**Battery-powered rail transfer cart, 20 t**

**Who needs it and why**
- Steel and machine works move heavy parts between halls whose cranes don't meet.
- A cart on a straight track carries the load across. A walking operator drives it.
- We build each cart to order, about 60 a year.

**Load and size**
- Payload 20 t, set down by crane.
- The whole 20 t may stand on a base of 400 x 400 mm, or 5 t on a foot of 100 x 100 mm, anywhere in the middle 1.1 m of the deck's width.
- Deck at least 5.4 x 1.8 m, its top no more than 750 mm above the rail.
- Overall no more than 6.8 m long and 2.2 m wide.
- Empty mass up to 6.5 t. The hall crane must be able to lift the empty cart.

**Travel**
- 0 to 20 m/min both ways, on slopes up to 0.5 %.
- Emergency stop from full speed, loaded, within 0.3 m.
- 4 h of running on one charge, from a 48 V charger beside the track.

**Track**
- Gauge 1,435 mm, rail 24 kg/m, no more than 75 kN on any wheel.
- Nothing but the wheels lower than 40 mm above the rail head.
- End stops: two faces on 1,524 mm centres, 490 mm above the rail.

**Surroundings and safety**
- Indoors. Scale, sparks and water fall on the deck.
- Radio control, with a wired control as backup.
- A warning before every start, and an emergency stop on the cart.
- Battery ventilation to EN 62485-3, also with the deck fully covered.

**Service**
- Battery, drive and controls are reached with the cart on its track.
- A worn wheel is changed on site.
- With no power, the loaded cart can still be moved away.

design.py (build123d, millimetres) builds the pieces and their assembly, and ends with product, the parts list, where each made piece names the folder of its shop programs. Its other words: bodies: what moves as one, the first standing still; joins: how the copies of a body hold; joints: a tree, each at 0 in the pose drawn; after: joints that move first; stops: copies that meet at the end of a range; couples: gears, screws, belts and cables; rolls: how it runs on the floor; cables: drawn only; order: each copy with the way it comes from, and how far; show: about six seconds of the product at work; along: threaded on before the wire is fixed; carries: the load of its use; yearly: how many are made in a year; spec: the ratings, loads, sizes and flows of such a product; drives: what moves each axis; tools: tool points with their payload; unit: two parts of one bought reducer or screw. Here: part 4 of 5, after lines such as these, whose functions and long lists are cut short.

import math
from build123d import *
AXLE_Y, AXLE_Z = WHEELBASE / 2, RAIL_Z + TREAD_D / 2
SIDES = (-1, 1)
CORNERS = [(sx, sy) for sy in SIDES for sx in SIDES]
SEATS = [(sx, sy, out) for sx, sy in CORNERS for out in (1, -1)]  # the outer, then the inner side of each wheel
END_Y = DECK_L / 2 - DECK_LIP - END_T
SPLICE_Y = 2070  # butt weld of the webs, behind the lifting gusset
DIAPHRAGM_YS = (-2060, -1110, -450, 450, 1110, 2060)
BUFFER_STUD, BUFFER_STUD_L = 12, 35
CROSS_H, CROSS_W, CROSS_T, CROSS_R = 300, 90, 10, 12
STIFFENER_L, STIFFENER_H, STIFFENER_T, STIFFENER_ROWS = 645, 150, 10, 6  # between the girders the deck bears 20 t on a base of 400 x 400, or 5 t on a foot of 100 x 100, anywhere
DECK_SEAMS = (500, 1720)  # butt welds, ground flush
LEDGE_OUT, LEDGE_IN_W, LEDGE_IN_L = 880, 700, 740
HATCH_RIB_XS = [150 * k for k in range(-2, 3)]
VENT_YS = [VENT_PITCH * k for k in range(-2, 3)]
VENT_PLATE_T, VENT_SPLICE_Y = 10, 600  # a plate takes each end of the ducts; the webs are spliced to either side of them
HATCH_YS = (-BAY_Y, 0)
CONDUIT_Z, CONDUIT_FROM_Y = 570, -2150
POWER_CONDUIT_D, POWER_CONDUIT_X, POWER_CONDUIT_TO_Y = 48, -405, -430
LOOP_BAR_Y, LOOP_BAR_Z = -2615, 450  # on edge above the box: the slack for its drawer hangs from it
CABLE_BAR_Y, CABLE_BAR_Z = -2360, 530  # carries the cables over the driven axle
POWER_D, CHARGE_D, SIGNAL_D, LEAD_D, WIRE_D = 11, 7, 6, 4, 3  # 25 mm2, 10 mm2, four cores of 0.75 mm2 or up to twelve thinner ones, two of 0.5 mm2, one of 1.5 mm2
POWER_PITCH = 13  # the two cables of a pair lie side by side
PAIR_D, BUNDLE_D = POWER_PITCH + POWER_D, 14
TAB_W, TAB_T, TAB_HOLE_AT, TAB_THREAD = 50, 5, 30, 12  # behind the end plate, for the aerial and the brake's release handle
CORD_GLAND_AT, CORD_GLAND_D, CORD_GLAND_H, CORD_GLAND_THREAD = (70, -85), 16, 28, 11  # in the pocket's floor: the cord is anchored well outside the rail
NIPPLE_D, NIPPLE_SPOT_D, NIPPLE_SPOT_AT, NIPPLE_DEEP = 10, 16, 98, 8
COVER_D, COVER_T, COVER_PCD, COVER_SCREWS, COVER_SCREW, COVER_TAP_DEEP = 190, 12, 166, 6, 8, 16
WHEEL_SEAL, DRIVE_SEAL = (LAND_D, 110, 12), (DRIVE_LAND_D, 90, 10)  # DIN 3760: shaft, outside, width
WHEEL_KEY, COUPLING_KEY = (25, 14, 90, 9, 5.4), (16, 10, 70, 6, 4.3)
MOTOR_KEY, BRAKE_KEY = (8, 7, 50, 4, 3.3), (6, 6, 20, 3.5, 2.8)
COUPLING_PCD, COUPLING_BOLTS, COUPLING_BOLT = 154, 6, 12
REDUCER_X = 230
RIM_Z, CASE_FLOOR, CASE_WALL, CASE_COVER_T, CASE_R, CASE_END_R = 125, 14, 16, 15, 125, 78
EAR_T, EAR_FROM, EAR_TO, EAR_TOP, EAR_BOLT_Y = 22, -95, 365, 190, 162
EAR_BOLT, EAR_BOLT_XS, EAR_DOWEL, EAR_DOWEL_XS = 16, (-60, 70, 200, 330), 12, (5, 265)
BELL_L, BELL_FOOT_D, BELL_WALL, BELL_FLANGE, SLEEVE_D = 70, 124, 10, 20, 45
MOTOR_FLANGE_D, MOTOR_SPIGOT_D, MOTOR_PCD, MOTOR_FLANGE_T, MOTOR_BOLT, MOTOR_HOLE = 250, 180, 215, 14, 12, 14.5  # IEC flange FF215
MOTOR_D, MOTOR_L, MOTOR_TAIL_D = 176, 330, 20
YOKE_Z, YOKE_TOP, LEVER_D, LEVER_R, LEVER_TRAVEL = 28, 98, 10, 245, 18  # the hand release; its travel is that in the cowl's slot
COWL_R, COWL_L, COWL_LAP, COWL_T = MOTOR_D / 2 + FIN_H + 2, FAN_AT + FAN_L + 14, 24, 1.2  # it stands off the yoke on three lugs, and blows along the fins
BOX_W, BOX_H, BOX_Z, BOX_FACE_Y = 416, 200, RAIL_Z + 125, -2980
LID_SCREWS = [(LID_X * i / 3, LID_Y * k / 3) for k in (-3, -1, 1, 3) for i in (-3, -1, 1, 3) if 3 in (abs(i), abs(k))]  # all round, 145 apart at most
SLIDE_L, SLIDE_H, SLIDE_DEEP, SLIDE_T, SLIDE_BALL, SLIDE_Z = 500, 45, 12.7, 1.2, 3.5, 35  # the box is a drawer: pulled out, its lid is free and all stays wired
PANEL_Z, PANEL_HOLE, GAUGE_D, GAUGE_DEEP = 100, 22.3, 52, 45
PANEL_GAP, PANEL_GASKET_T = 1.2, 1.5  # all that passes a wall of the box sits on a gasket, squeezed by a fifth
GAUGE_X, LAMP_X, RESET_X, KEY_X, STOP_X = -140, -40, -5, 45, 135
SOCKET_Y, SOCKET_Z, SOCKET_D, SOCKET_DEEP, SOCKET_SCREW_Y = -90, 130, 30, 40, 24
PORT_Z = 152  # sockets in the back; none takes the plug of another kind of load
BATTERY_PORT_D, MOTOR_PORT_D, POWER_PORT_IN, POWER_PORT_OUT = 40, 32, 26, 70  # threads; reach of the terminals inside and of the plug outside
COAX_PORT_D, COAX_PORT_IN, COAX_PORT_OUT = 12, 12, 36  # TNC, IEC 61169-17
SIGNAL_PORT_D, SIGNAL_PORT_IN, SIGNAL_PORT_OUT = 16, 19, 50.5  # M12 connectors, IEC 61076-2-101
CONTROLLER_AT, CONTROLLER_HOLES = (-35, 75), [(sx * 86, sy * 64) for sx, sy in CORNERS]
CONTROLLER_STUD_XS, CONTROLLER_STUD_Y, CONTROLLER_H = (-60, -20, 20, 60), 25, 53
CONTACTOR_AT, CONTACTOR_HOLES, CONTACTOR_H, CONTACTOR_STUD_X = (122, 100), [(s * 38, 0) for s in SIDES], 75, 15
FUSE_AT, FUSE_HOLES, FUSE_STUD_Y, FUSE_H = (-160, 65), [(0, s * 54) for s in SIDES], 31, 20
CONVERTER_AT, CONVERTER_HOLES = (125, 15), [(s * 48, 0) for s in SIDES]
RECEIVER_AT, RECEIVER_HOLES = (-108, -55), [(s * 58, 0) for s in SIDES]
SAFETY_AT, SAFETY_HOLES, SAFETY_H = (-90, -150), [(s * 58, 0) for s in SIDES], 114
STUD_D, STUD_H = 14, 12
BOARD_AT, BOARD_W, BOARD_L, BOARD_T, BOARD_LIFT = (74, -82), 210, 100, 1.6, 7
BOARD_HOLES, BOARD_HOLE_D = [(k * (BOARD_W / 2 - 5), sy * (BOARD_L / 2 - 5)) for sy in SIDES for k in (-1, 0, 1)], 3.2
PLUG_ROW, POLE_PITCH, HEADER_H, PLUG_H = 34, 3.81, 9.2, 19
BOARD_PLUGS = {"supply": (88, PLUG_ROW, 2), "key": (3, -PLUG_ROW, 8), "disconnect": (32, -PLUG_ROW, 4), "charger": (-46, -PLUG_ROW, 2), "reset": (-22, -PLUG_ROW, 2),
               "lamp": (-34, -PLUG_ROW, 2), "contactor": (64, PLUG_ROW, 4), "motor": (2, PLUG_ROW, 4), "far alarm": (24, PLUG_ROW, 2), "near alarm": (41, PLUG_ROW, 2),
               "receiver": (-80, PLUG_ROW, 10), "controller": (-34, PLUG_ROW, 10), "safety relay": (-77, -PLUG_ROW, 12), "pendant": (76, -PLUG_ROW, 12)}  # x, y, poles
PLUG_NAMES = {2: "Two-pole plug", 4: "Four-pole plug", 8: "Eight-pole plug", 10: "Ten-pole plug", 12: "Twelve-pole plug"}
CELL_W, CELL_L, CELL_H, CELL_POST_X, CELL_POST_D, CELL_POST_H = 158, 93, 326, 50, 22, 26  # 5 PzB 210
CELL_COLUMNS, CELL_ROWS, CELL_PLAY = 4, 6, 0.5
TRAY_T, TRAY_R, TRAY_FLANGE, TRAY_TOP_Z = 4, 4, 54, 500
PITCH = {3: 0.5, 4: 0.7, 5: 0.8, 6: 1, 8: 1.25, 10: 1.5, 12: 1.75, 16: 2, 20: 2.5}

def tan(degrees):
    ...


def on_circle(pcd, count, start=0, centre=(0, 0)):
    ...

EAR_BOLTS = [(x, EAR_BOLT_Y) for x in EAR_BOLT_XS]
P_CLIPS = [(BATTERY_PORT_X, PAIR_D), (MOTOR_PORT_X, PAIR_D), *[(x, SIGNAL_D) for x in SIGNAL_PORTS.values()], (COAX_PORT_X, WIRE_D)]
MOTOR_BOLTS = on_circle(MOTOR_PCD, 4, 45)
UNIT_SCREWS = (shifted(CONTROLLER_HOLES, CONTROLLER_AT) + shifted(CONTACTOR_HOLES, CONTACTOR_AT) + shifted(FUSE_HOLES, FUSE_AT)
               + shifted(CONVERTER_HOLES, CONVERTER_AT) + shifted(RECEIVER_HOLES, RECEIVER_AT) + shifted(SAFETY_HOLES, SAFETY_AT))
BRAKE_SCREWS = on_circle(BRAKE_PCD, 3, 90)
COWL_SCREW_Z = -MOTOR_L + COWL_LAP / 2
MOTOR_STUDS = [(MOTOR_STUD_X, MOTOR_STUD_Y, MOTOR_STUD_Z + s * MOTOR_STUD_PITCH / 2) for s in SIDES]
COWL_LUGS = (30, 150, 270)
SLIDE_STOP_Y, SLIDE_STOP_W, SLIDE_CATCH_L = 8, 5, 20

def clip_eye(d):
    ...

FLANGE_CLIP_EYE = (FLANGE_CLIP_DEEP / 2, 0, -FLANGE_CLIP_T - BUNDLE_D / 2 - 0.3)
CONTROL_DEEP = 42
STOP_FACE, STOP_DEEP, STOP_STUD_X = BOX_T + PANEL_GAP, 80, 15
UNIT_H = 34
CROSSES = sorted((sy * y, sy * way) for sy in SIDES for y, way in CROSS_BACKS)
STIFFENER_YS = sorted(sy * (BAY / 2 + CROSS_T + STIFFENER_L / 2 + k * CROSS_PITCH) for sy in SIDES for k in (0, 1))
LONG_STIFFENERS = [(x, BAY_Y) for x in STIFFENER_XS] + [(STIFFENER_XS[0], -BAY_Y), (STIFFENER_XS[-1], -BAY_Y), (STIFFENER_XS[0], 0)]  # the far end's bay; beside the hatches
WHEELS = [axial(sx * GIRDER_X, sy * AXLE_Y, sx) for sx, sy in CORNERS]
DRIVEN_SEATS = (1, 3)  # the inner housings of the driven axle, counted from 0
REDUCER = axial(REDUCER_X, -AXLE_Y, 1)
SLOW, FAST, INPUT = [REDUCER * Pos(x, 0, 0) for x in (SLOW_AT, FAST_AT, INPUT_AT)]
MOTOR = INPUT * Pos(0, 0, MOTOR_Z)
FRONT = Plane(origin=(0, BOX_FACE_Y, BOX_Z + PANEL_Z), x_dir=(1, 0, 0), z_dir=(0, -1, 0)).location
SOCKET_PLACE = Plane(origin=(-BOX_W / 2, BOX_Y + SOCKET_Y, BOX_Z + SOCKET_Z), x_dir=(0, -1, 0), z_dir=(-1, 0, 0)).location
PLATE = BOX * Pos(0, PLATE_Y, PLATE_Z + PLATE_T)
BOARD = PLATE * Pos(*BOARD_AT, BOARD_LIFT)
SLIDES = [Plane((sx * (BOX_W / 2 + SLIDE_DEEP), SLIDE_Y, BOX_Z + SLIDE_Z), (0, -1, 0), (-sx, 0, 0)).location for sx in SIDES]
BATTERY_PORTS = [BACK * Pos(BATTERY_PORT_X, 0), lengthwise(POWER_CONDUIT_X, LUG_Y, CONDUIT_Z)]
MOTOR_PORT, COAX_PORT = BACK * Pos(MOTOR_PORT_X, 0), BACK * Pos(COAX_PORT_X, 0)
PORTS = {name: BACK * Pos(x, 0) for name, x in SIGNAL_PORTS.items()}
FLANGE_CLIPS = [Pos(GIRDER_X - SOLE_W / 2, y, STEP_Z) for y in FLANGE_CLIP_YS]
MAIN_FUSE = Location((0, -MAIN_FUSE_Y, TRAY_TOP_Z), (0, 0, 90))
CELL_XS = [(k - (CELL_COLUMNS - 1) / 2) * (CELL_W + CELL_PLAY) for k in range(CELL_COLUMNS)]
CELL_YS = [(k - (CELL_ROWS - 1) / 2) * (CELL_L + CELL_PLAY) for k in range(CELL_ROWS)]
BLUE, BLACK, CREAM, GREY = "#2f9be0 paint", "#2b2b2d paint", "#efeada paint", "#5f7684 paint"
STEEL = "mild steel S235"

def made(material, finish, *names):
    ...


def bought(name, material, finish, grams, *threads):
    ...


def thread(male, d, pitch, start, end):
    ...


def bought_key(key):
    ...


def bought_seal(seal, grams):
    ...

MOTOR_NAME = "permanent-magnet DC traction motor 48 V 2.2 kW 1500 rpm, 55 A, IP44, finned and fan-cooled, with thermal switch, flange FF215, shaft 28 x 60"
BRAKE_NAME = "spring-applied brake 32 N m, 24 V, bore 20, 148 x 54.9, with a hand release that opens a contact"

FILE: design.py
REDUCER_NAME = "three-stage helical reducer 76.4:1, 1800 N m rated, 3200 N m peak, two output ends with two keyways each, hollow input and flange for an IEC 100 motor, oil-filled"
BEARING_NAME = "spherical roller bearing 22216 E, 80 x 140 x 33, static 270 kN"
SLIDE_NAME = "full-extension ball-bearing drawer slide 45 x 500, 45 kg a pair, lock-in and lock-out, with stops"
RELEASE_NAME = "locking pull cable with T-handle, 50 mm stroke, M12 ends"
ALARM_NAME = "warning beacon with sounder, LED, 24 V 6 W, 110 dB, IP65"
GAUGE_NAME = "battery discharge gauge 48 V, 52 mm, IP65"
BATTERY_PORT_NAME = "two-pole battery connector 160 A, keyed, screw-locking and touch-safe, IP67, M40 panel mount"
POWER_PORT_NAME = "two-pole motor connector 150 A, keyed, screw-locking and touch-safe, IP67, M32 panel mount"
STOP_NAME = "emergency stop battery disconnect 48 V 250 A, with 2 NC auxiliary contacts"
HANDSET_NAME = "radio handset with stop, start, forward and reverse buttons, a speed knob and a holding magnet"
PENDANT_NAME = ("pendant with a 2 NC stop button, a start button, two-pole forward and reverse buttons and a 5 kilohm speed knob, 24 V 1.5 A, IP65, a holding magnet, "
                "and a 12-core cord: 2 m straight, then coiled for a reach of 4 m")
SIGNAL_KINDS = {"Signal": "A-coded, 4 poles, 4 A", "Brake": "B-coded, 4 poles, 4 A", "Pendant": "A-coded, 12 poles, 1.5 A"}

pieces = {
    **made("steel S355", BLUE, "Deck drive plate", "Deck plate", "Deck battery plate", "Deck end plate", "Hatch ledge", "Hatch", "Hatch rib", "Hatch bar",
           "Stiffener", "Long stiffener", "End stiffener"),
    **made(STEEL, BLUE, "Lifting boss", "Top flange", "Web", "End web", "Diaphragm",
           "End diaphragm", "Bottom flange", "End flange", "Seat plate", "Seat shelf", "Seat rib", "Seat knee", "Housing pad", "Skirt", "Lifting gusset", "Gusset", "End plate",
           "Cross member", "Power conduit", "Signal conduit", "Drive plate", "Cable bar", "Tray bearer", "Hanger tray", "Hanger post", "Alarm shelf",
           "Ledge bracket", "Vent tube", "Tray guide", "Socket lug", "Release stay", "End tab", "Vent web", "Short web", "Vent plate", "Short skirt",
           "Pendant conduit", "Cord pocket"),
    "Wheel": {"folder": "wheel", "material": "alloy steel 42CrMo4", "finish": "#57534f steel", "inside": "#b3261e paint"},
    **made("steel C45", "bright steel", "Driven shaft", "Idle shaft", "Drive shaft"),
    **made("ductile iron", BLACK, "Bearing housing"),
    **made("cast iron", BLACK, "Seal cover", "Blind cover", "Drive cover"),
    **made(STEEL, "bright steel", "Locating ring"),
    **made("galvanised steel DX51D", "zinc steel", "Housing shim", "Slide shim"),
    **made("steel DC01", CREAM, "Box body", "Box front", "Box back", "Box lid"),
    **made(STEEL, CREAM, "Box rim"),
    **made("foam", "black foam", "Lid gasket", "Hatch seal"),
    **made(STEEL, "zinc steel", "Gear plate"),
    **made("FR4", "green", "Relay board"),
    **made(STEEL, BLACK, "Battery tray", "Tray end"),
    **made("phenolic laminate", "#7a4a22 plastic", "Cell clamp"),
    **{name: {"bought": size} for name, size in {
        "Hatch screw": "ISO10642 M12x25", "Housing washer": "ISO7089 M20", "Top bolt": "ISO4017 M20x100", "Housing nut": "ISO7040 M20", "Back bolt": "ISO4017 M20x80",
        "Coupling bolt": "ISO4017 M12x55", "Coupling nut": "ISO7040 M12",
        "Reducer washer": "ISO7089 M16", "Reducer bolt": "ISO4017 M16x45", "Reducer dowel": "ISO2338 12x40", "Motor bolt": "ISO4017 M12x30",
        "Brake screw": "ISO4762 M6x65", "Cowl screw": "ISO7380 M5x10", "Lid screw": "ISO7380 M5x10", "Plate screw": "ISO7380 M5x10", "Unit screw": "ISO7380 M5x10",
        "Box nut": "CLINCH M4", "Box screw": "ISO7380 M4x6", "Post screw": "ISO7380 M4x12", "Plate standoff": "STANDOFF M5x12", "Board standoff": "STANDOFF M3x12",
        "Board screw": "ISO4762 M3x8", "Socket nut": "CLINCH M4", "Socket screw": "ISO7380 M4x10", "Alarm screw": "ISO4762 M6x16", "Tray bolt": "ISO4017 M10x16",
        "Tray washer": "ISO7089 M10", "Clamp bolt": "ISO4017 M10x30", "Clip screw": "ISO7380 M5x10", "Fuse screw": "ISO7380 M5x10", "Lid washer": "NYLON M5"}.items()},
    "Cover screw": {"bought": "ISO10642 M8x25", "finish": "blackened steel"},
    "Wheel key": bought_key(WHEEL_KEY), "Coupling key": bought_key(COUPLING_KEY), "Motor key": bought_key(MOTOR_KEY), "Small key": bought_key(BRAKE_KEY),
    "Wheel seal": bought_seal(WHEEL_SEAL, 85), "Drive seal": bought_seal(DRIVE_SEAL, 55),
    "Roller bearing inner ring": bought(BEARING_NAME, "bearing steel 100Cr6", "bright steel", 1300),
    "Roller bearing outer ring": bought(BEARING_NAME, "bearing steel 100Cr6", "bright steel", 800),
    "Circlip": bought("shaft circlip DIN 471 80 x 2.5, groove 76.5 x 2.65", "spring steel", "blackened spring steel", 28),
    "Brake circlip": bought("shaft circlip DIN 471 20 x 1.2, groove 19 x 1.3", "spring steel", "blackened spring steel", 1.3),
    "Grease nipple": bought("grease nipple M10x1, DIN 71412 C, 90 degrees", "zinc steel", "zinc steel", 14, thread(True, NIPPLE_D, 1, -5.5, 0)),
    "Reducer case": bought(REDUCER_NAME, "cast iron", GREY, 38000, *[thread(False, EAR_BOLT, PITCH[EAR_BOLT], (*p, RIM_Z), (*p, RIM_Z - EAR_T)) for p in EAR_BOLTS]),
    "Reducer cover": bought(REDUCER_NAME, "cast iron", GREY, 14000),
    "Motor bell": bought(REDUCER_NAME, "cast iron", GREY, 7400, *[thread(False, MOTOR_BOLT, PITCH[MOTOR_BOLT], (*p, BELL_L), (*p, BELL_L - BELL_FLANGE)) for p in MOTOR_BOLTS]),
    **{name: bought(REDUCER_NAME, "case-hardening steel 16MnCr5", "bright steel", grams) for name, grams in (
        ("Output shaft", 21000), ("Slow pinion shaft", 8300), ("Fast pinion shaft", 3900), ("Input pinion shaft", 1500))},
    "Breather plug": bought(REDUCER_NAME, "brass C360", "brass", 60),
    "Sight glass": bought(REDUCER_NAME, "brass C360", "brass", 30),
    "Oil plug": bought(REDUCER_NAME, STEEL, "zinc steel", 38),
    "Gear coupling half": bought("crowned gear coupling half, 2800 N m, flange 180, bore 55 with two keyways", "steel C45", BLACK, 7000),
    "Rigid coupling half": bought("rigid flanged coupling half, 2800 N m, flange 180, bore 55 with two keyways", "steel C45", BLACK, 5100),
    "Motor stator": bought(MOTOR_NAME, STEEL, GREY, 29000, *[thread(False, 6, 1, (*p, -MOTOR_L), (*p, 16 - MOTOR_L)) for p in BRAKE_SCREWS],
                           *[thread(False, 5, 0.8, (*a, COWL_SCREW_Z), (*b, COWL_SCREW_Z)) for a, b in zip(*[on_circle(2 * r, 3, COWL_LUGS[0]) for r in (COWL_R, COWL_R - 10)])]),
    "Motor armature": bought(MOTOR_NAME, STEEL, "copper", 13000),
    "Motor fan": bought("motor cooling fan 185 mm, bore 20", "PP", "black plastic", 115),
    "Fan pin": bought("slotted spring pin ISO 8752 4 x 30, heavy duty", "spring steel", "blackened spring steel", 1.8),
    "Fan cowl": bought("fan cowl for the finned brake motor, with a slot for the release lever", "steel DC01", GREY, 1130),
    "Brake coil body": bought(BRAKE_NAME, STEEL, "zinc steel", 2828),
    "Brake pressure plate": bought(BRAKE_NAME, STEEL, "nitrided grey steel", 957),
    "Brake disc": bought(BRAKE_NAME, "steel hub, aluminium disc with linings", "black linings", 415),
    "Brake yoke": bought(BRAKE_NAME, STEEL, "zinc steel", 220, thread(False, 8, PITCH[8], (0, YOKE_TOP, YOKE_Z), (0, YOKE_TOP - 14, YOKE_Z))),
    "Brake lever": bought("screw-in lever for the hand release, M8", STEEL, "zinc steel", 100, thread(True, 8, PITCH[8], 0, -12)),
    "Release handle": bought(RELEASE_NAME + ": its handle", "PA6", "red plastic", 80, thread(True, TAB_THREAD, 1.5, 0, -15)),
    "Sheath stop": bought(RELEASE_NAME + ": its adjuster", STEEL, "zinc steel", 33, thread(True, TAB_THREAD, 1.5, 0, -20)),
    "Release nut": bought("hex lock nut M12x1.5, steel", STEEL, "zinc steel", 5, thread(False, TAB_THREAD, 1.5, 0, -5)),
    **{f"Slide {rail} rail": bought(SLIDE_NAME, "steel DC01", "zinc steel", grams) for rail, grams in (("outer", 270), ("middle", 255), ("inner", 195))},
    "Slide catch": bought(SLIDE_NAME, "steel DC01", "blackened steel", 3),
    "Buffer": bought("cellular polyurethane crane buffer 125 x 100, stud M12 x 35, 2 kJ", "TPU", "#ee4a3c plastic", 900, thread(True, BUFFER_STUD, PITCH[BUFFER_STUD], 0, -BUFFER_STUD_L)),
    "Motor controller": bought("reversing DC motor controller 48 V 200 A, with ramp, precharge from its fused key input, contactor and brake outputs, a 2 s delay before every start, "
                               "isolated 0 to 5 V and 0 to 5 kilohm speed inputs, and a current limit of 140 A that falls to 55 A after 10 s and trips on a stall", "aluminium A380", "black plastic", 1900),
    "Main contactor": bought("DC contactor 48 V 200 A, coil 24 V 12 W, with an NC mirror contact", "PA6-GF30 V0", "dark grey plastic", 650),
    "Safety relay": bought("two-channel safety relay 24 V 2 W, with test pulses and cross-fault detection, two force-guided 6 A outputs, monitored start and feedback loop", "PA6 V0", "#f2c014 plastic", 220),
    "Main fuse": bought("ANL fuse 80 V 100 A, ignition-protected, in its covered holder", "PA6-GF30 V0", "#c8b48a plastic", 180),
    "Charging fuse": bought("ANL fuse 80 V 50 A in its holder", "PA6-GF30 V0", "#c8b48a plastic", 180),
    "Converter": bought("isolated DC-DC converter 48 V to 24 V 120 W, fused", "aluminium A380", "aluminium", 300),
    "Radio receiver": bought("industrial radio receiver 24 V 3 W, with two stop relays, start, hold and two direction relays, isolated 0 to 5 V speed output", "ABS V0", "#f2c014 plastic", 280),
    "Radio handset": bought(HANDSET_NAME, "PA6", "#f2c014 plastic", 260),
    "Handset magnet": bought(HANDSET_NAME, "neodymium magnet", "black rubber", 30),
    "Pendant": bought(PENDANT_NAME, "PA6", "#f2c014 plastic", 480),
    "Pendant magnet": bought(PENDANT_NAME, "neodymium magnet", "black rubber", 30),
    **{name: bought(f"header with keyed screw plug, {POLE_PITCH} mm, {poles} poles, 8 A", "PA6 V0", "green plastic", poles + 1) for poles, name in PLUG_NAMES.items()},
    "Aerial": bought("whip aerial 433 MHz, M12 panel mount", "ABS", "black plastic", 25, thread(True, TAB_THREAD, 1.5, 0, -12)),
    "Coax socket": bought("TNC bulkhead socket, IP67, M12 thread", "brass C360", "nickel", 22, thread(True, COAX_PORT_D, 1.5, 0, -COAX_PORT_IN), thread(True, 11, 0.907, 8, 16)),
    "Coax plug": bought("TNC plug for a 3 mm coaxial cable", "brass C360", "nickel", 14, thread(False, 11, 0.907, 8, 16)),
    "Battery gauge": bought(GAUGE_NAME, "ABS", "black plastic", 70, thread(True, GAUGE_D, 1.5, 0, -20)),
    "Gauge window": bought(GAUGE_NAME, "PC", "#9aa5a0 plastic", 2),
    **{f"{unit} gasket": bought(f"flat panel gasket {size} x {PANEL_GASKET_T}, nbr", "rubber NBR", "black rubber", grams) for unit, size, grams in (
        ("Gauge", "52 x 60", 1), ("Control", "22 x 29", 0.5), ("Battery socket", "40 x 50", 1.3), ("Power socket", "32 x 41", 1), ("Signal socket", "16 x 20", 0.2),
        ("Aerial", "12 x 18", 0.3))},
    "Charging socket gasket": bought("flat flange gasket that comes with the charging socket, nbr", "rubber NBR", "black rubber", 1),
    "Gauge nut": bought("panel nut M52x1.5", "PA6", "black plastic", 6, thread(False, GAUGE_D, 1.5, 0, -5)),
    "Signal lamp": bought("signal lamp 22 mm, LED, 24 V AC/DC, red, screw terminals", "PC", "red plastic", 18, thread(True, 22, 1.5, 0, -27)),
    "Reset button": bought("one-piece push button 22 mm, red, 1 NO, 24 V 3 A", "PC", "red plastic", 35, thread(True, 22, 1.5, 0, -18)),
    "Key switch": bought("one-piece key switch 22 mm, three positions: radio, off, pendant; 4 NO, 24 V 3 A", "PA6", "black plastic", 56, thread(True, 22, 1.5, 0, -18)),
    "Emergency disconnect": bought(STOP_NAME, "PA6-GF30 V0", "black plastic", 480, thread(True, 22, 1.5, 0, 14)),
    "Emergency stop knob": bought(STOP_NAME, "PC", "#ee4a3c plastic", 35),
    "Control nut": bought("panel nut M22x1.5", "PA6", "grey plastic", 3, thread(False, 22, 1.5, 0, -5)),
    "Battery socket": bought(BATTERY_PORT_NAME, "PA6-GF30 V0", "black plastic", 130, thread(True, BATTERY_PORT_D, 1.5, 0, -12), thread(True, BATTERY_PORT_D, 1.5, 5, 14)),
    "Battery plug": bought(BATTERY_PORT_NAME, "PA6-GF30 V0", "#e8781e plastic", 170, thread(False, BATTERY_PORT_D, 1.5, 5, 15)),
    "Battery socket nut": bought("hex lock nut M40x1.5", "PA6", "light grey plastic", 5, thread(False, BATTERY_PORT_D, 1.5, 0, -5)),
    "Power socket": bought(POWER_PORT_NAME, "PA6-GF30 V0", "black plastic", 85, thread(True, MOTOR_PORT_D, 1.5, 0, -12), thread(True, MOTOR_PORT_D, 1.5, 5, 14)),
    "Power plug": bought(POWER_PORT_NAME, "PA6-GF30 V0", "black plastic", 110, thread(False, MOTOR_PORT_D, 1.5, 5, 15)),
    "Power socket nut": bought("hex lock nut M32x1.5", "PA6", "light grey plastic", 4, thread(False, MOTOR_PORT_D, 1.5, 0, -5)),
    **{f"{name} socket": bought(f"M12 panel socket, {kind}, IP67, M16 thread", "brass C360", "nickel", 21, thread(True, SIGNAL_PORT_D, 1.5, 0, -15), thread(False, 12, 1, 4, -5))
       for name, kind in SIGNAL_KINDS.items()},
    **{f"{name} plug": bought(f"screw-locking M12 plug, {kind}, IP67, for a 6 mm cable", "PA6", "black plastic", 23, thread(True, 12, 1, 4, -4.5)) for name, kind in SIGNAL_KINDS.items()},
    "Signal socket nut": bought("hex lock nut M16x1.5", "brass C360", "nickel", 4, thread(False, SIGNAL_PORT_D, 1.5, 0, -5)),
    "Cord gland": bought("cable gland M16x1.5 with a strain-relief clamp, for a 6 mm cable", "brass C360", "nickel", 45, thread(True, CORD_GLAND_D, 1.5, 0, -CORD_GLAND_THREAD)),
    "Cord gland nut": bought("hex lock nut M16x1.5", "brass C360", "nickel", 4, thread(False, CORD_GLAND_D, 1.5, 0, -5)),
    "Aerial nut": bought("hex lock nut M12x1.5", "PA6", "light grey plastic", 1, thread(False, 12, 1.5, 0, -5)),
    "Lid spacer": bought("spacer ring 5.3 x 10 x 2, steel", STEEL, "zinc steel", 0.9),
    "Power clip": bought("rubber-lined cable clamp DIN 3016 for a 24 mm bundle, M5", "zinc steel", "zinc steel", 12),
    "Coax clip": bought("rubber-lined cable clamp DIN 3016 for a 3 mm cable, M5", "zinc steel", "zinc steel", 4),
    "Signal clip": bought("rubber-lined cable clamp DIN 3016 for a 6 mm cable, M5", "zinc steel", "zinc steel", 5),
    "Flange clip": bought("knock-on flange clip for 14 to 20 mm, with a 14 mm cable eye", "spring steel", "zinc steel", 9),
    "Charging socket": bought("recessed, keyed charging socket 48 V 50 A with cap and a pilot contact that the plug opens", "PC V0", "red plastic", 70),
    "Power bush": bought("push-in conduit end bush for a 48 mm tube", "PA6", "black plastic", 5),
    "Signal bush": bought("push-in conduit end bush for a 22 mm tube", "PA6", "black plastic", 2),
    "Post plug": bought("ribbed plug for 60 x 30 x 4 tube", "LDPE", "black plastic", 10),
    "Eye stopper": bought("push-in rubber stopper for an M36 thread, 20 long", "rubber NBR", "black rubber", 24),
    "Alarm base": bought(ALARM_NAME, "ABS", "dark grey plastic", 330),
    "Alarm dome": bought(ALARM_NAME, "PC", "#d81e1e plastic", 110),
    "Cell": bought("lead-acid traction cell 2 V 210 Ah, 158 x 93 x 326, with insulated connectors", "PP", "#d8d8d0 plastic", 14000),
}


def of(name, *numbers):
    """Copies of a piece by their numbers; a range stands for all that it holds."""
    return [f"{name}-{k}" for n in numbers for k in (n if isinstance(n, range) else [n])]


def upto(count, first=1):
    return range(first, first + count)


def spot(place, x=0, y=0, z=0):
    return [round(v, 2) for v in (place * Pos(x, y, z)).position]


joins = []
EAST, WEST, NORTH, SOUTH, ABOVE, BELOW = (1, 0, 0), (-1, 0, 0), (0, 1, 0), (0, -1, 0), (0, 0, 1), (0, 0, -1)


def put(copies, way=ABOVE, travel=100, **to):
    """A step of the order, from one way or along a list of moves. weld, press and so on name the copies that each of these is joined to."""
    copies = [copies] if isinstance(copies, str) else copies
    for kind, others in to.items():
        joins.extend([copy, other, kind] for copy in copies for other in ([others] if isinstance(others, str) else others))
    return {"put": copies, "path": way} if isinstance(way, list) else {"put": copies, "from": list(way), "travel": travel}


def group(name, steps):
    return {"group": name, "steps": steps}


def sideways(s):
    return s, 0, 0


def endways(s):
    return 0, s, 0


def deep_web(g, k, y):
    """The outer (k = 0) or the inner web of girder g at y, between the wheels."""
    return f"Web-{k + 1}" if g == 1 else f"Vent web-{k + 1}" if abs(y) < VENT_SPLICE_Y else f"Short web-{2 * k + 1 + (y > 0)}"


VENT_TUBES = of("Vent tube", upto(len(VENT_YS)))


# All welds of the frame are gas-shielded fillet welds; deck seams and the splices of webs and skirt are butt welds, ground flush. Their beads, bevels and root gaps are left off
# Frame and running gear are built upside down; the ways here are those of the cart as it stands
def girder_steps(g):
    sx, top, sole = SIDES[g - 1], f"Top flange-{g}", f"Bottom flange-{g}"
    diaphragms = of("Diaphragm", upto(len(DIAPHRAGM_YS), len(DIAPHRAGM_YS) * (g - 1) + 1))
    steps = [put(top), put(of("Lifting boss", g, g + 2), BELOW, weld=top), put(diaphragms + of("End diaphragm", g, g + 2), BELOW, weld=top)]
    for k, out in enumerate((1, -1)):
        mid, *ends = [deep_web(g, k, y) for y in (0, -SPLICE_Y, SPLICE_Y)]
        steps += [put(mid, sideways(sx * out), weld=top)] + [put(web, sideways(sx * out), weld=[top, mid]) for web in ends if web != mid]
        joins.extend([deep_web(g, k, y), plate, "weld"] for y, plate in zip(DIAPHRAGM_YS, diaphragms))
        steps += [put(f"End web-{2 * c - 1 + k}", sideways(sx * out), weld=[top, web, f"End diaphragm-{c}"]) for c, web in zip((g, g + 2), ends)]
    steps.append(put(sole, BELOW, weld=sorted({deep_web(g, k, y) for k in (0, 1) for y in DIAPHRAGM_YS})))
    if sx > 0:
        steps += [put(VENT_TUBES, EAST, 500, weld=of("Vent web", 1, 2)), put("Vent plate-1", WEST, weld=VENT_TUBES)]
    for c, sy in ((g, -1), (g + 2, 1)):
        steps.append(put(f"End flange-{c}", BELOW, 300, weld=of("End web", 2 * c - 1, 2 * c)))
        for s, out in ((2 * c - 1, 1), (2 * c, -1)):
            web, seat = f"End web-{s}", f"Seat plate-{s}"
            steps += [put(seat, BELOW, 300, weld=[web, f"End flange-{c}"]),
                      put(f"Seat shelf-{s}", BELOW, weld=[web, seat, sole]),
                      put(f"Seat rib-{s}", sideways(sx * out), weld=[web, seat]),
                      put(f"Seat knee-{s}", BELOW, weld=[f"Seat shelf-{s}", seat])]
    return steps


DECK = ["Deck drive plate-1", "Deck plate-1", "Deck battery plate-1", "Deck plate-2", "Deck end plate-1"]


def deck_at(y):
    return DECK[sum(y > sy * seam for sy in SIDES for seam in DECK_SEAMS)]


def frame_steps():
    steps = [put(DECK[0])] + [put(plate, weld=before) for before, plate in zip(DECK, DECK[1:])]
    steps += [put(f"Hatch ledge-{k}", BELOW, weld=deck_at(y)) for k, y in enumerate(HATCH_YS, 1)]
    steps += [put(f"Cross member-{k}", BELOW, 400, weld=deck_at(y + way * CROSS_W)) for k, (y, way) in enumerate(CROSSES, 1)]
    for k, member in enumerate((1, 2, 4, 5)):
        steps.append(put(of("Ledge bracket", upto(len(HATCH_RIB_XS), len(HATCH_RIB_XS) * k + 1)), BELOW, 400, weld=[f"Hatch ledge-{k // 2 + 1}", f"Cross member-{member}"]))
    for k, (y, first) in enumerate(zip(STIFFENER_YS, (2, 3, 5, 6))):
        steps.append(put(of("Stiffener", upto(STIFFENER_ROWS, STIFFENER_ROWS * k + 1)), EAST, 1500, weld=[deck_at(y), *of("Cross member", first, first + 1)]))
    steps += [put(of("Long stiffener", upto(STIFFENER_ROWS)), BELOW, 400, weld=[DECK[4], *of("Cross member", 7, 8)]),
              put(of("Long stiffener", upto(2, STIFFENER_ROWS + 1)), BELOW, 400, weld=[DECK[0], "Hatch ledge-1", *of("Cross member", 1, 2)]),
              put(f"Long stiffener-{len(LONG_STIFFENERS)}", BELOW, 400, weld=[DECK[2], "Hatch ledge-2", *of("Cross member", 4, 5)]),
              put("Power conduit-1", SOUTH, 2700, weld=of("Cross member", 2, 3, 4)),
              put("Signal conduit-1", NORTH, 5300, weld=of("Cross member", upto(7, 2))),
              put("Drive plate-1", BELOW, 400, weld=of("Cross member", 1, 2)), put(of("Cable bar", 1, 2), BELOW, 300, weld="Drive plate-1"),
              put("Release stay-1", BELOW, 300, weld="Cross member-2")]
    for k, bearer in enumerate(of("Tray bearer", 1, 2), 1):
        steps.append(group(f"bearer {k}", [put(bearer), put(of("Tray guide", 2 * k - 1, 2 * k, 2 * k + 3, 2 * k + 4), weld=bearer)] + ([put("Socket lug-1", weld=bearer)] if k == 1 else [])))
    for g, sx in enumerate(SIDES, 1):
        steps += [group(f"girder {g}", girder_steps(g)), put(f"@girder {g}", sideways(sx), 600)]
        joins.extend([f"Top flange-{g}", plate, "weld"] for plate in DECK)
        for k, (y, _) in enumerate(CROSSES, 1):
            joins.append([f"Cross member-{k}", deep_web(g, 1, y) if abs(y) < SPLICE_Y else f"End web-{2 * g + 4 * (y > 0)}", "weld"])
        joins.extend([bearer, deep_web(g, 1, 0), "weld"] for bearer in of("Tray bearer", 1, 2))
        steps += [put("@bearer 1", EAST, 1700), put("@bearer 2", EAST, 1700)] * (g == 1)
    joins.extend([bar, "End web-2", "weld"] for bar in of("Cable bar", 1, 2))
    joins.extend(["Vent plate-1", other, "weld"] for other in (DECK[2], "Hatch ledge-2", *of("Cross member", 4, 5)))
    for c, (sx, sy) in enumerate(CORNERS, 1):
        g = 1 + (sx > 0)
        steps += [put(f"Lifting gusset-{c}", sideways(sx), 200, weld=[deep_web(g, 0, sy * SPLICE_Y), f"Bottom flange-{g}", deck_at(sy * AXLE_Y)]),
                  put(of("Gusset", 2 * c - 1, 2 * c), sideways(sx), 200, weld=[f"End web-{2 * c - 1}", f"End flange-{c}"])]
    steps += [put("Skirt-1", WEST, 200, weld=DECK + of("Lifting gusset", 1, 3) + of("Gusset", 1, 2, 5, 6)), put("Vent plate-2", EAST, weld=[DECK[2], *VENT_TUBES])]
    for e, sy in enumerate(SIDES, 1):
        ribs = of("End stiffener", upto(STIFFENER_ROWS, STIFFENER_ROWS * (e - 1) + 1))
        steps += [put(f"Short skirt-{e}", EAST, 200, weld=["Vent plate-2", *DECK[2::sy], f"Lifting gusset-{2 * e}", *of("Gusset", 4 * e - 1, 4 * e)]),
                  put(ribs, endways(sy), 350, weld=[deck_at(sy * END_Y), f"Cross member-{1 if sy < 0 else len(CROSSES)}"]),
                  put(f"End plate-{e}", endways(sy), weld=[deck_at(sy * END_Y), "Skirt-1", f"Short skirt-{e}", *ribs, *of("End web", upto(4, 4 * e - 3)), *of("End flange", 2 * e - 1, 2 * e)]),
                  put(f"Alarm shelf-{e}", BELOW, 400, weld=f"End plate-{e}")]
    return steps + [put(of("End tab", 1, 2), BELOW, 400, weld="End plate-1"),
                    put(of("Hanger post", 1, 2), BELOW, 500, weld="End plate-1"), put(of("Hanger post", 3, 4), BELOW, 500, weld="Cross member-1"),
                    put("Hanger tray-1", BELOW, 200, weld=of("Hanger post", upto(4))),
                    put("Pendant conduit-1", BELOW, 300, weld="End flange-2"), put("Cord pocket-1", EAST, 150, weld="End web-3"),
                    *[put(f"Housing pad-{s}", BELOW, 300, weld=f"End flange-{(s + 1) // 2}") for s in upto(len(SEATS))],  # in the setting jig, when all else is welded
                    *[put(f"Housing pad-{s + len(SEATS)}", BELOW, 300, weld=f"Seat plate-{s}") for s in upto(len(SEATS))],
                    *[put(f"Signal bush-{k}", [[-20 * s, 0, 0], [0, 0, -300]], press="Pendant conduit-1") for k, s in enumerate(SIDES, 3)],
                    *[put(f"Post plug-{k}", [[0, 0, 20], [0, 60, 0], [0, 0, -300]], press=f"Hanger post-{k}") for k in upto(4)],
                    *[put(f"{kind} bush-{k}", [[0, out * sy, 0], [0, 0, -600]], press=f"{kind} conduit-1") for kind, out in (("Power", 20), ("Signal", 80)) for k, sy in enumerate(SIDES, 1)]]


HALVES = ["Rigid coupling half-1", *of("Gear coupling half", 1, 2), "Rigid coupling half-2", *of("Gear coupling half", 3, 4)]  # from the left wheel to the right


def wheel_steps(c):
    """One wheel with its shaft and two housings is built aside, and lifted into the notch of its girder."""
    sx, sy = CORNERS[c - 1]
    shaft = f"Driven shaft-{c}" if sy < 0 else f"Idle shaft-{c - 2}"
    steps = [put(shaft), put(f"Wheel key-{c}", endways(sx), press=shaft), put(f"Wheel-{c}", sideways(sx), 250, press=shaft)]
    for s, out in ((2 * c - 1, 1), (2 * c, -1)):
        away, back, located = sideways(sx * out), sideways(-sx * out), out < 0
        steps += [group(f"housing {s}", [put(f"Seal cover-{s}"), put(f"Wheel seal-{s}", away, press=f"Seal cover-{s}"), put(f"Bearing housing-{s}", away),
                                         put(of("Cover screw", upto(COVER_SCREWS, COVER_SCREWS * (s - 1) + 1)), back), put(f"Grease nipple-{s}", BELOW),
                                         *[put(f"Locating ring-{s - 1}", away)] * located, put([f"Roller bearing {ring} ring-{s}" for ring in ("inner", "outer")], away)]),
                  put(f"@housing {s}", away, 250), put(f"Circlip-{s}", away, 200, snap=shaft), *[put(f"Locating ring-{s}", away, 200)] * located]
        joins.append([f"Roller bearing inner ring-{s}", shaft, "press"])
        if s - 1 in DRIVEN_SEATS:
            steps += [group(f"drive cover {c}", [put(f"Drive cover-{c}"), put(f"Drive seal-{c}", back, press=f"Drive cover-{c}")]), put(f"@drive cover {c}", away, 200)]
        else:
            steps.append(put(f"Blind cover-{s - sum(k < s for k in DRIVEN_SEATS)}", away))
        steps.append(put(of("Cover screw", upto(COVER_SCREWS, COVER_SCREWS * (len(SEATS) + s - 1) + 1)), away))
    if sy < 0:
        half = 1 if sx < 0 else 6
        steps += [put(f"Coupling key-{half}", endways(sx), press=shaft), put(f"Coupling key-{half + len(HALVES)}", endways(-sx), press=shaft),
                  put(HALVES[half - 1], sideways(-sx), 120, press=shaft)]
    seats = (2 * c - 1, 2 * c)
    backs = [s + len(SEATS) for s in seats]
    steps += [put(of("Housing shim", *seats)), put(of("Housing shim", *backs), endways(-sy))]
    return [group(f"wheel unit {c}", steps), put(f"@wheel unit {c}", BELOW, 420), put(of("Housing washer", *seats), BELOW, 300),
            *[put(copy, sideways(sx * out)) for s, out in zip(seats, (1, -1)) for copy in (f"Housing washer-{s + 2 * len(SEATS)}", f"Housing nut-{s}")],
            put(of("Top bolt", *seats), BELOW, 300), put(of("Housing washer", *backs), endways(-sy), 80), put(of("Back bolt", *seats), endways(-sy), 100)]


def coupling_steps(k, side):
    """Bolts and nuts are lifted past the shaft, three before it and three behind, and pushed home along it."""
    return [put(of(name, *[COUPLING_BOLTS * k + n for n in numbers]), [[way * side, 0, 0], [0, 60 * sy, 0], [0, 0, -300]])
            for name, way in (("Coupling bolt", 56), ("Coupling nut", -25)) for sy, numbers in ((1, (1, 2, 6)), (-1, (3, 4, 5)))]


def drive_steps():
    case, output, rotor = "Reducer case-1", "Output shaft-1", "Motor armature-1"
    steps = [
        put([f"{name}-1" for name, piece in pieces.items() if piece.get("bought") == REDUCER_NAME]),
        put(of("Coupling key", 4, 5), NORTH, 30, press=output), put(of("Coupling key", 10, 11), SOUTH, 30, press=output), put(HALVES[3], WEST, press=output), put(HALVES[4], EAST, press=output),
        group("motor", [put(["Motor stator-1", rotor]), put(["Motor key-1", "Small key-1"], NORTH, 30, press=rotor),
                        put(["Brake coil body-1", "Brake pressure plate-1", "Brake disc-1", "Brake yoke-1"], WEST, 140), put(of("Brake screw", 1, 2, 3), WEST),
                        put("Brake circlip-1", WEST, 120, snap=rotor), put("Motor fan-1", WEST), put("Fan pin-1", SOUTH, press=rotor), put("Fan cowl-1", WEST, 160),
                        *[put(f"Cowl screw-{k}", (0, *p), 40) for k, p in enumerate(on_circle(2, 3, COWL_LUGS[0]), 1)], put("Brake lever-1", travel=40)]),
        put("@motor", WEST, 120), *[put(f"Motor bolt-{k}", [[-40, 0, 0], [0, y, -z]]) for k, (y, z) in enumerate(MOTOR_BOLTS, 1)]]
    floating = [put("Drive shaft-1"), put(of("Coupling key", 2, 3), NORTH, 30, press="Drive shaft-1"), put(of("Coupling key", 8, 9), SOUTH, 30, press="Drive shaft-1"),
                put(HALVES[1], WEST, press="Drive shaft-1"), put(HALVES[2], EAST, press="Drive shaft-1")]
    return [group("drive", steps), put("@drive", BELOW, 420), put(of("Reducer dowel", 1, 2), EAST, 60, press=case), put(of("Reducer washer", upto(4)), EAST, 30),
            put(of("Reducer bolt", upto(4)), [[75, 0, 0], [0, 250, 0], [0, 0, -400]]), group("floating shaft", floating), put("@floating shaft", BELOW, 300),
            *coupling_steps(0, 1), *coupling_steps(1, -1), *coupling_steps(2, -1),
            put("Sheath stop-1", [[-40, 0, 0], [0, 0, -420]]), put("Release nut-1", [[30, 0, 0], [0, 0, -420]]),
            put("Release handle-1", BELOW, 400), put("Release nut-2", [[0, 0, 40], [0, 60, 0], [0, 0, -420]])]

BOX_STEPS = [
    put("Box body-1"), put(of("Plate standoff", upto(4)), BELOW, press="Box body-1"),
    put(of("Socket nut", 1, 2) + of("Box nut", 1, 2, 3), EAST, 30, press="Box body-1"), put(of("Box nut", 4, 5, 6), WEST, 30, press="Box body-1"),
    put("Box front-1", SOUTH, weld="Box body-1"), put("Box back-1", NORTH, weld="Box body-1"), put("Box rim-1", weld=["Box body-1", "Box front-1", "Box back-1"]),
    put("Slide inner rail-1", WEST), put(of("Box screw", 1, 2, 3), WEST), put("Slide inner rail-2", EAST), put(of("Box screw", 4, 5, 6), EAST),
    group("gear plate", [put("Gear plate-1"), put(of("Board standoff", upto(len(BOARD_HOLES))), BELOW, press="Gear plate-1"),
                         put(["Motor controller-1", "Main contactor-1", "Charging fuse-1", "Converter-1", "Radio receiver-1", "Safety relay-1"]),
                         put(of("Unit screw", upto(len(UNIT_SCREWS)))), put("Relay board-1"),
                         put([copy for poles, name in PLUG_NAMES.items() for copy in of(name, upto(sum(p[2] == poles for p in BOARD_PLUGS.values())))],
                             solder="Relay board-1"),  # the headers are soldered, and their plugs pull off
                         put(of("Board screw", upto(len(BOARD_HOLES))))]),
    put("@gear plate", travel=220), put(of("Plate screw", upto(4)), travel=220),
    put(["Gauge gasket-1", *of("Control gasket", 1, 2, 3)], SOUTH), put(["Battery gauge-1", "Gauge window-1"], SOUTH), put(["Signal lamp-1", "Reset button-1", "Key switch-1"], SOUTH),
    put(["Gauge nut-1", *of("Control nut", 1, 2, 3)], NORTH, 50), put("Control gasket-4", NORTH, 40), put("Emergency disconnect-1", [[0, 40, 0], [0, 0, 200]]),
    put("Control nut-4", SOUTH), put("Emergency stop knob-1", SOUTH),
    put(["Battery socket gasket-1", "Power socket gasket-1", *of("Signal socket gasket", upto(len(PORTS))), "Aerial gasket-1"], NORTH),
    put(["Battery socket-1", "Power socket-1", *of("Signal socket", 1, 2), "Brake socket-1", "Pendant socket-1", "Coax socket-1"], NORTH),
    put(["Battery socket nut-1", "Power socket nut-1", *of("Signal socket nut", upto(len(PORTS))), "Aerial nut-1"], [[0, -30, 0], [-10, 0, 0], [0, 0, 120]]),
    put("Charging socket gasket-1", WEST, 60), put("Charging socket-1", WEST, 60), put(of("Socket screw", 1, 2), WEST, 40),
    put("Lid gasket-1"), put(of("Lid spacer", upto(len(LID_SCREWS)))), put("Box lid-1"), put(of("Lid washer", upto(len(LID_SCREWS)))), put(of("Lid screw", upto(len(LID_SCREWS))))]
BOX_PLUGS = ["Battery plug-1", "Power plug-1", *of("Signal plug", 1, 2), "Brake plug-1", "Pendant plug-1", "Coax plug-1"]


def control_steps():
    off_the_bar = [[0, 40, 0], [0, 0, 320]]
    joins.extend([magnet, "End web-3", "magnet"] for magnet in ("Pendant magnet-1", "Handset magnet-1"))
    slides = [put(copies, sideways(-sx)) for k, sx in enumerate(SIDES, 1)
              for copies in (of("Slide shim", 2 * k - 1, 2 * k), [f"Slide outer rail-{k}", f"Slide middle rail-{k}", f"Slide catch-{k}"], of("Post screw", 2 * k - 1, 2 * k))]
    catches = {f"Slide catch-{k}": [0, 0, -sx * (SLIDE_STOP_W + 1)] for k, sx in enumerate(SIDES, 1)}
    return [*slides, group("control box", BOX_STEPS), {**put("@control box", SOUTH, 600), "aside": catches}, put(BOX_PLUGS, NORTH, 30),
            put(of("Power clip", 1, 2) + of("Signal clip", 1, 2), travel=320), put(of("Clip screw", upto(4)), travel=320),
            put([*of("Power clip", 3, 4), *of("Signal clip", upto(4, 3)), "Coax clip-1"], off_the_bar), put(of("Clip screw", upto(len(P_CLIPS), 5)), off_the_bar),
            put(of("Flange clip", 1, 2), WEST, 40, clamp="End flange-2"), put("Aerial-1", BELOW, 200), put("Aerial nut-2", [[0, 0, 30], [0, 60, 0], [0, 0, -300]]),
            put("Cord gland-1", [[0, 0, 110], [150, 0, 0]]), put("Cord gland nut-1", BELOW, 200),
            put(["Pendant-1", "Pendant magnet-1"], EAST, 150), put(["Radio handset-1", "Handset magnet-1"], EAST, 150)]


def hatch_steps(k):
    ribs = of("Hatch rib", upto(len(HATCH_RIB_XS), len(HATCH_RIB_XS) * (k - 1) + 1))
    bars = [put(bar, way, weld=[f"Hatch-{k}", *ribs]) for bar, way in zip(of("Hatch bar", 2 * k - 1, 2 * k), (SOUTH, NORTH))]
    return [group(f"hatch {k}", [put(f"Hatch-{k}"), put(ribs, BELOW, weld=f"Hatch-{k}"), *bars]), put(f"@hatch {k}", travel=150)]


UNDER_LEDGE = [[0, 80, 0], [170, 0, 0], [0, 0, 250]]  # out through the battery's hatch
order = [*frame_steps(), *[step for c in upto(4) for step in wheel_steps(c)], *drive_steps(), *control_steps(),
         *[put([f"Alarm base-{k}", f"Alarm dome-{k}"], BELOW, 300) for k in (1, 2)], put(of("Alarm screw", upto(6)), BELOW, 300),
         put(of("Buffer", 1, 2), SOUTH), put(of("Buffer", 3, 4), NORTH),
         put("Battery socket gasket-2", UNDER_LEDGE), put("Battery socket-2", UNDER_LEDGE),
         put("Battery socket nut-2", [[0, -25, 0], [120, 0, 0], [0, 105, 0], [0, 0, 250]]),
         group("battery", [put("Battery tray-1"), put("Tray end-1", WEST, weld="Battery tray-1"), put("Tray end-2", EAST, weld="Battery tray-1"),
                           put(of("Cell", upto(CELL_COLUMNS * CELL_ROWS)), travel=400), put("Main fuse-1"), put(of("Fuse screw", 1, 2))]),
         put("@battery", travel=600), put(of("Cell clamp", 1, 2), travel=250), put(of("Tray washer", upto(8)), travel=250),
         put(of("Tray bolt", upto(4)) + of("Clamp bolt", upto(4)), travel=250), put("Battery plug-2", UNDER_LEDGE),
         put(of("Hatch seal", 1, 2)), *hatch_steps(1), *hatch_steps(2), put(of("Hatch screw", upto(8))),
         put(of("Eye stopper", 1, 2), press=DECK[0]), put(of("Eye stopper", 3, 4), press=DECK[4])]


def copies_in(steps):
    return [copy for step in steps for copy in (copies_in(step["steps"]) if "group" in step else step["put"]) if not copy.startswith("@")]


def wheel_copies(c, shaft):
    return [f"Wheel-{c}", shaft, f"Wheel key-{c}", *of("Roller bearing inner ring", 2 * c - 1, 2 * c), *of("Circlip", 2 * c - 1, 2 * c)]


bodies = {
    "frame": DECK,
    "driven axle": [*wheel_copies(1, "Driven shaft-1"), *wheel_copies(2, "Driven shaft-2"), "Drive shaft-1", *HALVES, *of("Coupling key", upto(2 * len(HALVES))),
                    *of("Coupling bolt", upto(3 * COUPLING_BOLTS)), *of("Coupling nut", upto(3 * COUPLING_BOLTS)), "Output shaft-1"],
    "left idle wheel": wheel_copies(3, "Idle shaft-1"),
    "right idle wheel": wheel_copies(4, "Idle shaft-2"),
    "slow shaft": ["Slow pinion shaft-1"],
    "fast shaft": ["Fast pinion shaft-1"],
    "motor rotor": ["Input pinion shaft-1", "Motor armature-1", "Motor key-1", "Small key-1", "Brake disc-1", "Brake circlip-1", "Motor fan-1", "Fan pin-1"],
    "left slide": ["Slide middle rail-1", "Slide catch-1"],
    "right slide": ["Slide middle rail-2", "Slide catch-2"],
    "control box": copies_in(BOX_STEPS) + BOX_PLUGS,
}
AXES = {"driven axle": REDUCER, "left idle wheel": WHEELS[2], "right idle wheel": WHEELS[3], "slow shaft": SLOW, "fast shaft": FAST, "motor rotor": INPUT}


def slide(body, on, *rails):
    """One stage of a drawer slide, which locks at both ends."""
    return {"name": body, "type": "slide", "on": on, "moves": body, "at": spot(SLIDES[body == "right slide"]), "axis": list(SOUTH), "range": [0, SLIDE_L / 2], "holds_by": list(rails)}


# ======== Cables
RED, DARK, PALE = "red rubber", "black rubber", "grey rubber"
BEND = 3.3  # diameters


def cable(d, finish, *corners, on="frame", bend=BEND):
    """Straight from corner to corner, with an arc at each."""
    corners = [Vector(corner) for corner in corners]
    ways = [(b - a).normalized() for a, b in zip(corners, corners[1:])]
    through = [(corners[0], ways[0])]
    for corner, before, after in zip(corners[1:], ways, ways[1:]):
        run = bend * d * tan(before.get_angle(after) / 2)
        through += [(corner - before * run, before), (corner + after * run, after)]
    through.append((corners[-1], ways[-1]))
    return {"d": d, "finish": finish, "through": [[on, [round(v, 1) for v in point], [round(v, 3) for v in way]] for point, way in through]}


def box_cable(d, finish, *corners):
    return cable(d, finish, *corners, on="control box")


def moved(point, x=0, y=0, z=0):
    return point[0] + x, point[1] + y, point[2] + z


def rise(terminal, z):
    """From a terminal straight up."""
    return terminal, (*terminal[:2], z)


def drop(terminal, z):
    return rise(terminal, z)[::-1]


def plug(name):
    return spot(BOARD, *BOARD_PLUGS[name][:2], BOARD_T + PLUG_H)


def on_unit(unit, x, y, z):
    return spot(PLATE, unit[0] + x, unit[1] + y, z)


def behind_panel(x, deep=CONTROL_DEEP):
    return spot(FRONT, x, 0, -deep)


def cell_post(column, row, side, toward):
    """The flank of a post, where a connector leaves it."""
    return CELL_XS[column] + side * CELL_POST_X + toward[0] * CELL_POST_D / 2, CELL_YS[row] + toward[1] * CELL_POST_D / 2, TRAY_TOP_Z + CELL_POST_H - 7


def stud_flank(stud, way):
    return moved(stud, way[0] * STUD_D / 2, way[1] * STUD_D / 2, -STUD_H / 2)


def battery_links():
    """The cells of each column are turned alternately, and all 24 lie in series, with the fuse in the middle."""
    last = CELL_ROWS - 1
    links = [(cell_post(column, row, side, NORTH), cell_post(column, row + 1, side, SOUTH))
             for column in range(CELL_COLUMNS) for row in range(last) for side in [(-1) ** (column + row + 1)]]
    links += [(cell_post(column, last, 1, EAST), cell_post(column + 1, last, -1, WEST)) for column in (0, 2)]
    for column, side in ((1, -1), (2, 1)):
        post, stud = cell_post(column, 0, side, SOUTH), stud_flank(spot(MAIN_FUSE, 0, -side * FUSE_STUD_Y, FUSE_H + STUD_H), sideways(side))
        links.append((post, (post[0], *stud[1:]), stud))
    return [cable(POWER_D, DARK, *link) for link in links]


PORTS_Z = BOX_Z + PORT_Z
SLACK, SLACK_Z = 90, BOX_Z + BOX_H + 35  # each cable leaves its plug in a loop that lets the drawer out by the whole length of its slides
PLUS, MINUS = -POWER_PITCH / 2, POWER_PITCH / 2  # their lanes in a pair
B_MINUS, MOTOR_A, MOTOR_B, B_PLUS = [on_unit(CONTROLLER_AT, x, CONTROLLER_STUD_Y, CONTROLLER_H + STUD_H) for x in CONTROLLER_STUD_XS]
CONTACTOR_OUT, CONTACTOR_IN = [on_unit(CONTACTOR_AT, s * CONTACTOR_STUD_X, 0, CONTACTOR_H + STUD_H) for s in SIDES]
FUSE_OUT, FUSE_IN = [on_unit(FUSE_AT, 0, s * FUSE_STUD_Y, FUSE_H + STUD_H) for s in SIDES]
STOP_IN, STOP_OUT = [behind_panel(STOP_X + s * STOP_STUD_X, STOP_DEEP + STUD_H) for s in SIDES]
LOW_Z, MIDDLE_Z, HIGH_Z = [BOX_Z + z for z in (80, 110, 165)]  # the layers of wiring in the box


def drawer_cable(d, finish, start, clip, top, *on):
    """From a plug on the box in a slack loop, up through its clip on the loop bar, and on over the frame."""
    x, y = start[0], LOOP_BAR_Y + clip_eye(clip)
    lead = cable(d, finish, start, moved(start, y=SLACK), (x, start[1] + SLACK, SLACK_Z), (x, y, SLACK_Z), (x, y, top), *on)
    lead["through"][0][0] = "control box"
    return lead


def over_axle(d, finish, start, clip, beyond, *on):
    z = CABLE_BAR_Z + clip_eye(clip)
    return drawer_cable(d, finish, start, clip, z, (start[0], CABLE_BAR_Y + beyond, z), *on)


def battery_cables():
    """From the box through the conduit to the socket in the bay, and from the battery's plug over the cells to the end posts."""
    leads, over = battery_links(), TRAY_TOP_Z + 42
    for finish, lane, post in ((RED, PLUS, cell_post(CELL_COLUMNS - 1, 0, -1, NORTH)), (DARK, MINUS, cell_post(0, 0, 1, NORTH))):
        x, turn, y = POWER_CONDUIT_X + lane, 90 + lane, post[1] + 50 - lane
        leads += [over_axle(POWER_D, finish, spot(BATTERY_PORTS[0], lane, 0, POWER_PORT_OUT), PAIR_D, turn, (POWER_CONDUIT_X + 120, CABLE_BAR_Y + turn, CABLE_BAR_Z + clip_eye(PAIR_D)),
                            (x, CABLE_BAR_Y + turn, CONDUIT_Z), spot(BATTERY_PORTS[1], lane, 0, -POWER_PORT_IN)),
                  cable(POWER_D, finish, spot(BATTERY_PORTS[1], lane, 0, POWER_PORT_OUT), (x, y, CONDUIT_Z), (-LEDGE_IN_W / 2, y, over), (post[0], y, over), post)]
    return leads


def power_cables():
    over, feed = CONTACTOR_OUT[2] + 42, stud_flank(FUSE_IN, NORTH)
    plus, minus, a, b = [spot(port, lane, 0, -POWER_PORT_IN) for port in (BATTERY_PORTS[0], MOTOR_PORT) for lane in (PLUS, MINUS)]
    return [box_cable(POWER_D, RED, feed, moved(feed, y=38), (plus[0], feed[1] + 38, PORTS_Z), plus),
            box_cable(POWER_D, RED, *rise(FUSE_IN, HIGH_Z), moved(STOP_IN, y=150, z=HIGH_Z - STOP_IN[2]), moved(STOP_IN, y=60), STOP_IN),
            box_cable(POWER_D, RED, STOP_OUT, moved(STOP_OUT, y=60), moved(STOP_OUT, y=150, z=PORTS_Z - STOP_OUT[2]), *drop(CONTACTOR_IN, PORTS_Z)),
            box_cable(POWER_D, RED, *rise(CONTACTOR_OUT, over), *drop(B_PLUS, over)),
            *[box_cable(POWER_D, DARK, *rise(stud, PORTS_Z), end) for stud, end in ((B_MINUS, minus), (MOTOR_A, a), (MOTOR_B, b))],
            *[over_axle(POWER_D, DARK, spot(MOTOR_PORT, lane, 0, POWER_PORT_OUT), PAIR_D, 130, moved(spot(MOTOR, *stud), y=-70), spot(MOTOR, *stud))
              for lane, stud in zip((PLUS, MINUS), MOTOR_STUDS)]]


def port_lead(name, lane, low=MIDDLE_Z):
    """From the board under the power cables to its socket."""
    end = spot(PORTS[name], 0, 0, -SIGNAL_PORT_IN)
    return box_cable(SIGNAL_D, PALE, *rise(plug(name), low), (lane, B_PLUS[1] - 70, low), (lane, B_PLUS[1] + 20, MIDDLE_Z), moved(end, y=-25), end)


def panel_lead(name, x, d=LEAD_D):
    start = behind_panel(x)
    return box_cable(d, PALE, start, moved(start, y=30), *drop(plug(name), start[2]))


def box_leads():
    charge_plus, charge_minus, pilot = [spot(SOCKET_PLACE, x, y, -SOCKET_DEEP) for x, y in ((-7, 6), (-7, -6), (8, 0))]
    fuse, minus, ground = stud_flank(FUSE_OUT, SOUTH), stud_flank(B_MINUS, WEST), stud_flank(B_MINUS, SOUTH)
    live, key_feed = stud_flank(CONTACTOR_IN, SOUTH), stud_flank(CONTACTOR_IN, NORTH)
    input_plus, input_minus, output = [on_unit(CONVERTER_AT, x, y, UNIT_H) for x, y in ((12, 20), (-15, 20), (28, -18))]
    coil, contact = on_unit(CONTACTOR_AT, -8, -23, CONTACTOR_H - 5), spot(FRONT, STOP_X - 28, 0, -65)
    gauge, coax, safety = behind_panel(GAUGE_X, GAUGE_DEEP), spot(COAX_PORT, 0, 0, -COAX_PORT_IN), on_unit(SAFETY_AT, 49.5, 0, 60)
    return [box_cable(CHARGE_D, RED, fuse, moved(fuse, y=-27), moved(fuse, y=-27, z=charge_plus[2] - fuse[2]), moved(charge_plus, x=33), charge_plus),
            box_cable(CHARGE_D, DARK, minus, moved(minus, x=-30), moved(minus, x=-30, y=-125), moved(charge_minus, x=46), charge_minus),
            box_cable(LEAD_D, PALE, pilot, *drop(plug("charger"), pilot[2])),
            box_cable(WIRE_D, RED, live, *drop(input_plus, live[2])),
            box_cable(WIRE_D, RED, key_feed, moved(key_feed, y=22), *drop(on_unit(CONTROLLER_AT, 40, 54, CONTROLLER_H), key_feed[2])),
            box_cable(WIRE_D, DARK, ground, (ground[0], input_minus[1], ground[2]), *drop(input_minus, ground[2])),
            box_cable(SIGNAL_D, PALE, *rise(output, LOW_Z), *drop(plug("supply"), LOW_Z)),
            box_cable(SIGNAL_D, PALE, coil, moved(coil, y=-24), *drop(plug("contactor"), coil[2])),
            box_cable(SIGNAL_D, PALE, contact, moved(contact, x=-28), *drop(plug("disconnect"), contact[2])),
            panel_lead("lamp", LAMP_X), panel_lead("reset", RESET_X), panel_lead("key", KEY_X, SIGNAL_D),
            box_cable(SIGNAL_D, PALE, safety, *drop(plug("safety relay"), safety[2])),
            box_cable(SIGNAL_D, PALE, *rise(on_unit(RECEIVER_AT, 30, 0, UNIT_H), LOW_Z), *drop(plug("receiver"), LOW_Z)),
            box_cable(SIGNAL_D, PALE, *rise(on_unit(CONTROLLER_AT, 55, -55, CONTROLLER_H), LOW_Z + 15), *drop(plug("controller"), LOW_Z + 15)),
            box_cable(LEAD_D, PALE, *rise(on_unit(RECEIVER_AT, 40, 22, UNIT_H), LOW_Z + 10), *drop(on_unit(CONTROLLER_AT, -10, -58, CONTROLLER_H), LOW_Z + 10)),
            box_cable(LEAD_D, PALE, *rise(on_unit(CONTROLLER_AT, -35, -55, CONTROLLER_H), gauge[2]), moved(gauge, x=60, y=95), moved(gauge, x=-12, y=95),
                      moved(gauge, x=-12, y=40), moved(gauge, y=15), gauge),
            box_cable(WIRE_D, DARK, *rise(on_unit(RECEIVER_AT, 0, 20, UNIT_H), HIGH_Z + 15), moved(coax, y=-65, z=HIGH_Z + 15 - coax[2]), moved(coax, y=-25), coax),
            port_lead("motor", 52), port_lead("far alarm", 72), port_lead("near alarm", 168), port_lead("pendant", 188, LOW_Z)]


def along_flange(d, finish, start, lane, eye, *on):
    """Along the loop bar, down and under the drive plate, and through the clips on the far girder."""
    top, y, x = LOOP_BAR_Z + 38 + lane, LOOP_BAR_Y + clip_eye(d), REDUCER_X + 85 + lane
    first, last = [moved(spot(place, *FLANGE_CLIP_EYE), x=eye[0], z=eye[1]) for place in FLANGE_CLIPS]
    return drawer_cable(d, finish, start, d, top, (x, y, top), (x, y, SLACK_Z + lane),
                        moved(first, x=-60, y=50 + 3 * eye[0], z=lane), moved(first, y=50 + 3 * eye[0]), moved(last, y=-45), *on)


SERVICE_LOOP = [(760, -2900, 280), (760, -2915, 205), (600, -2915, 205), (554, -2905, 250)]  # slack that hangs beside the near alarm
STOWED_COIL = [(*CORD_GLAND_AT, 70), (90, 95, 45), (20, 95, 18), (20, -60, 18), (62, -60, 18), (62, 100, 70)]
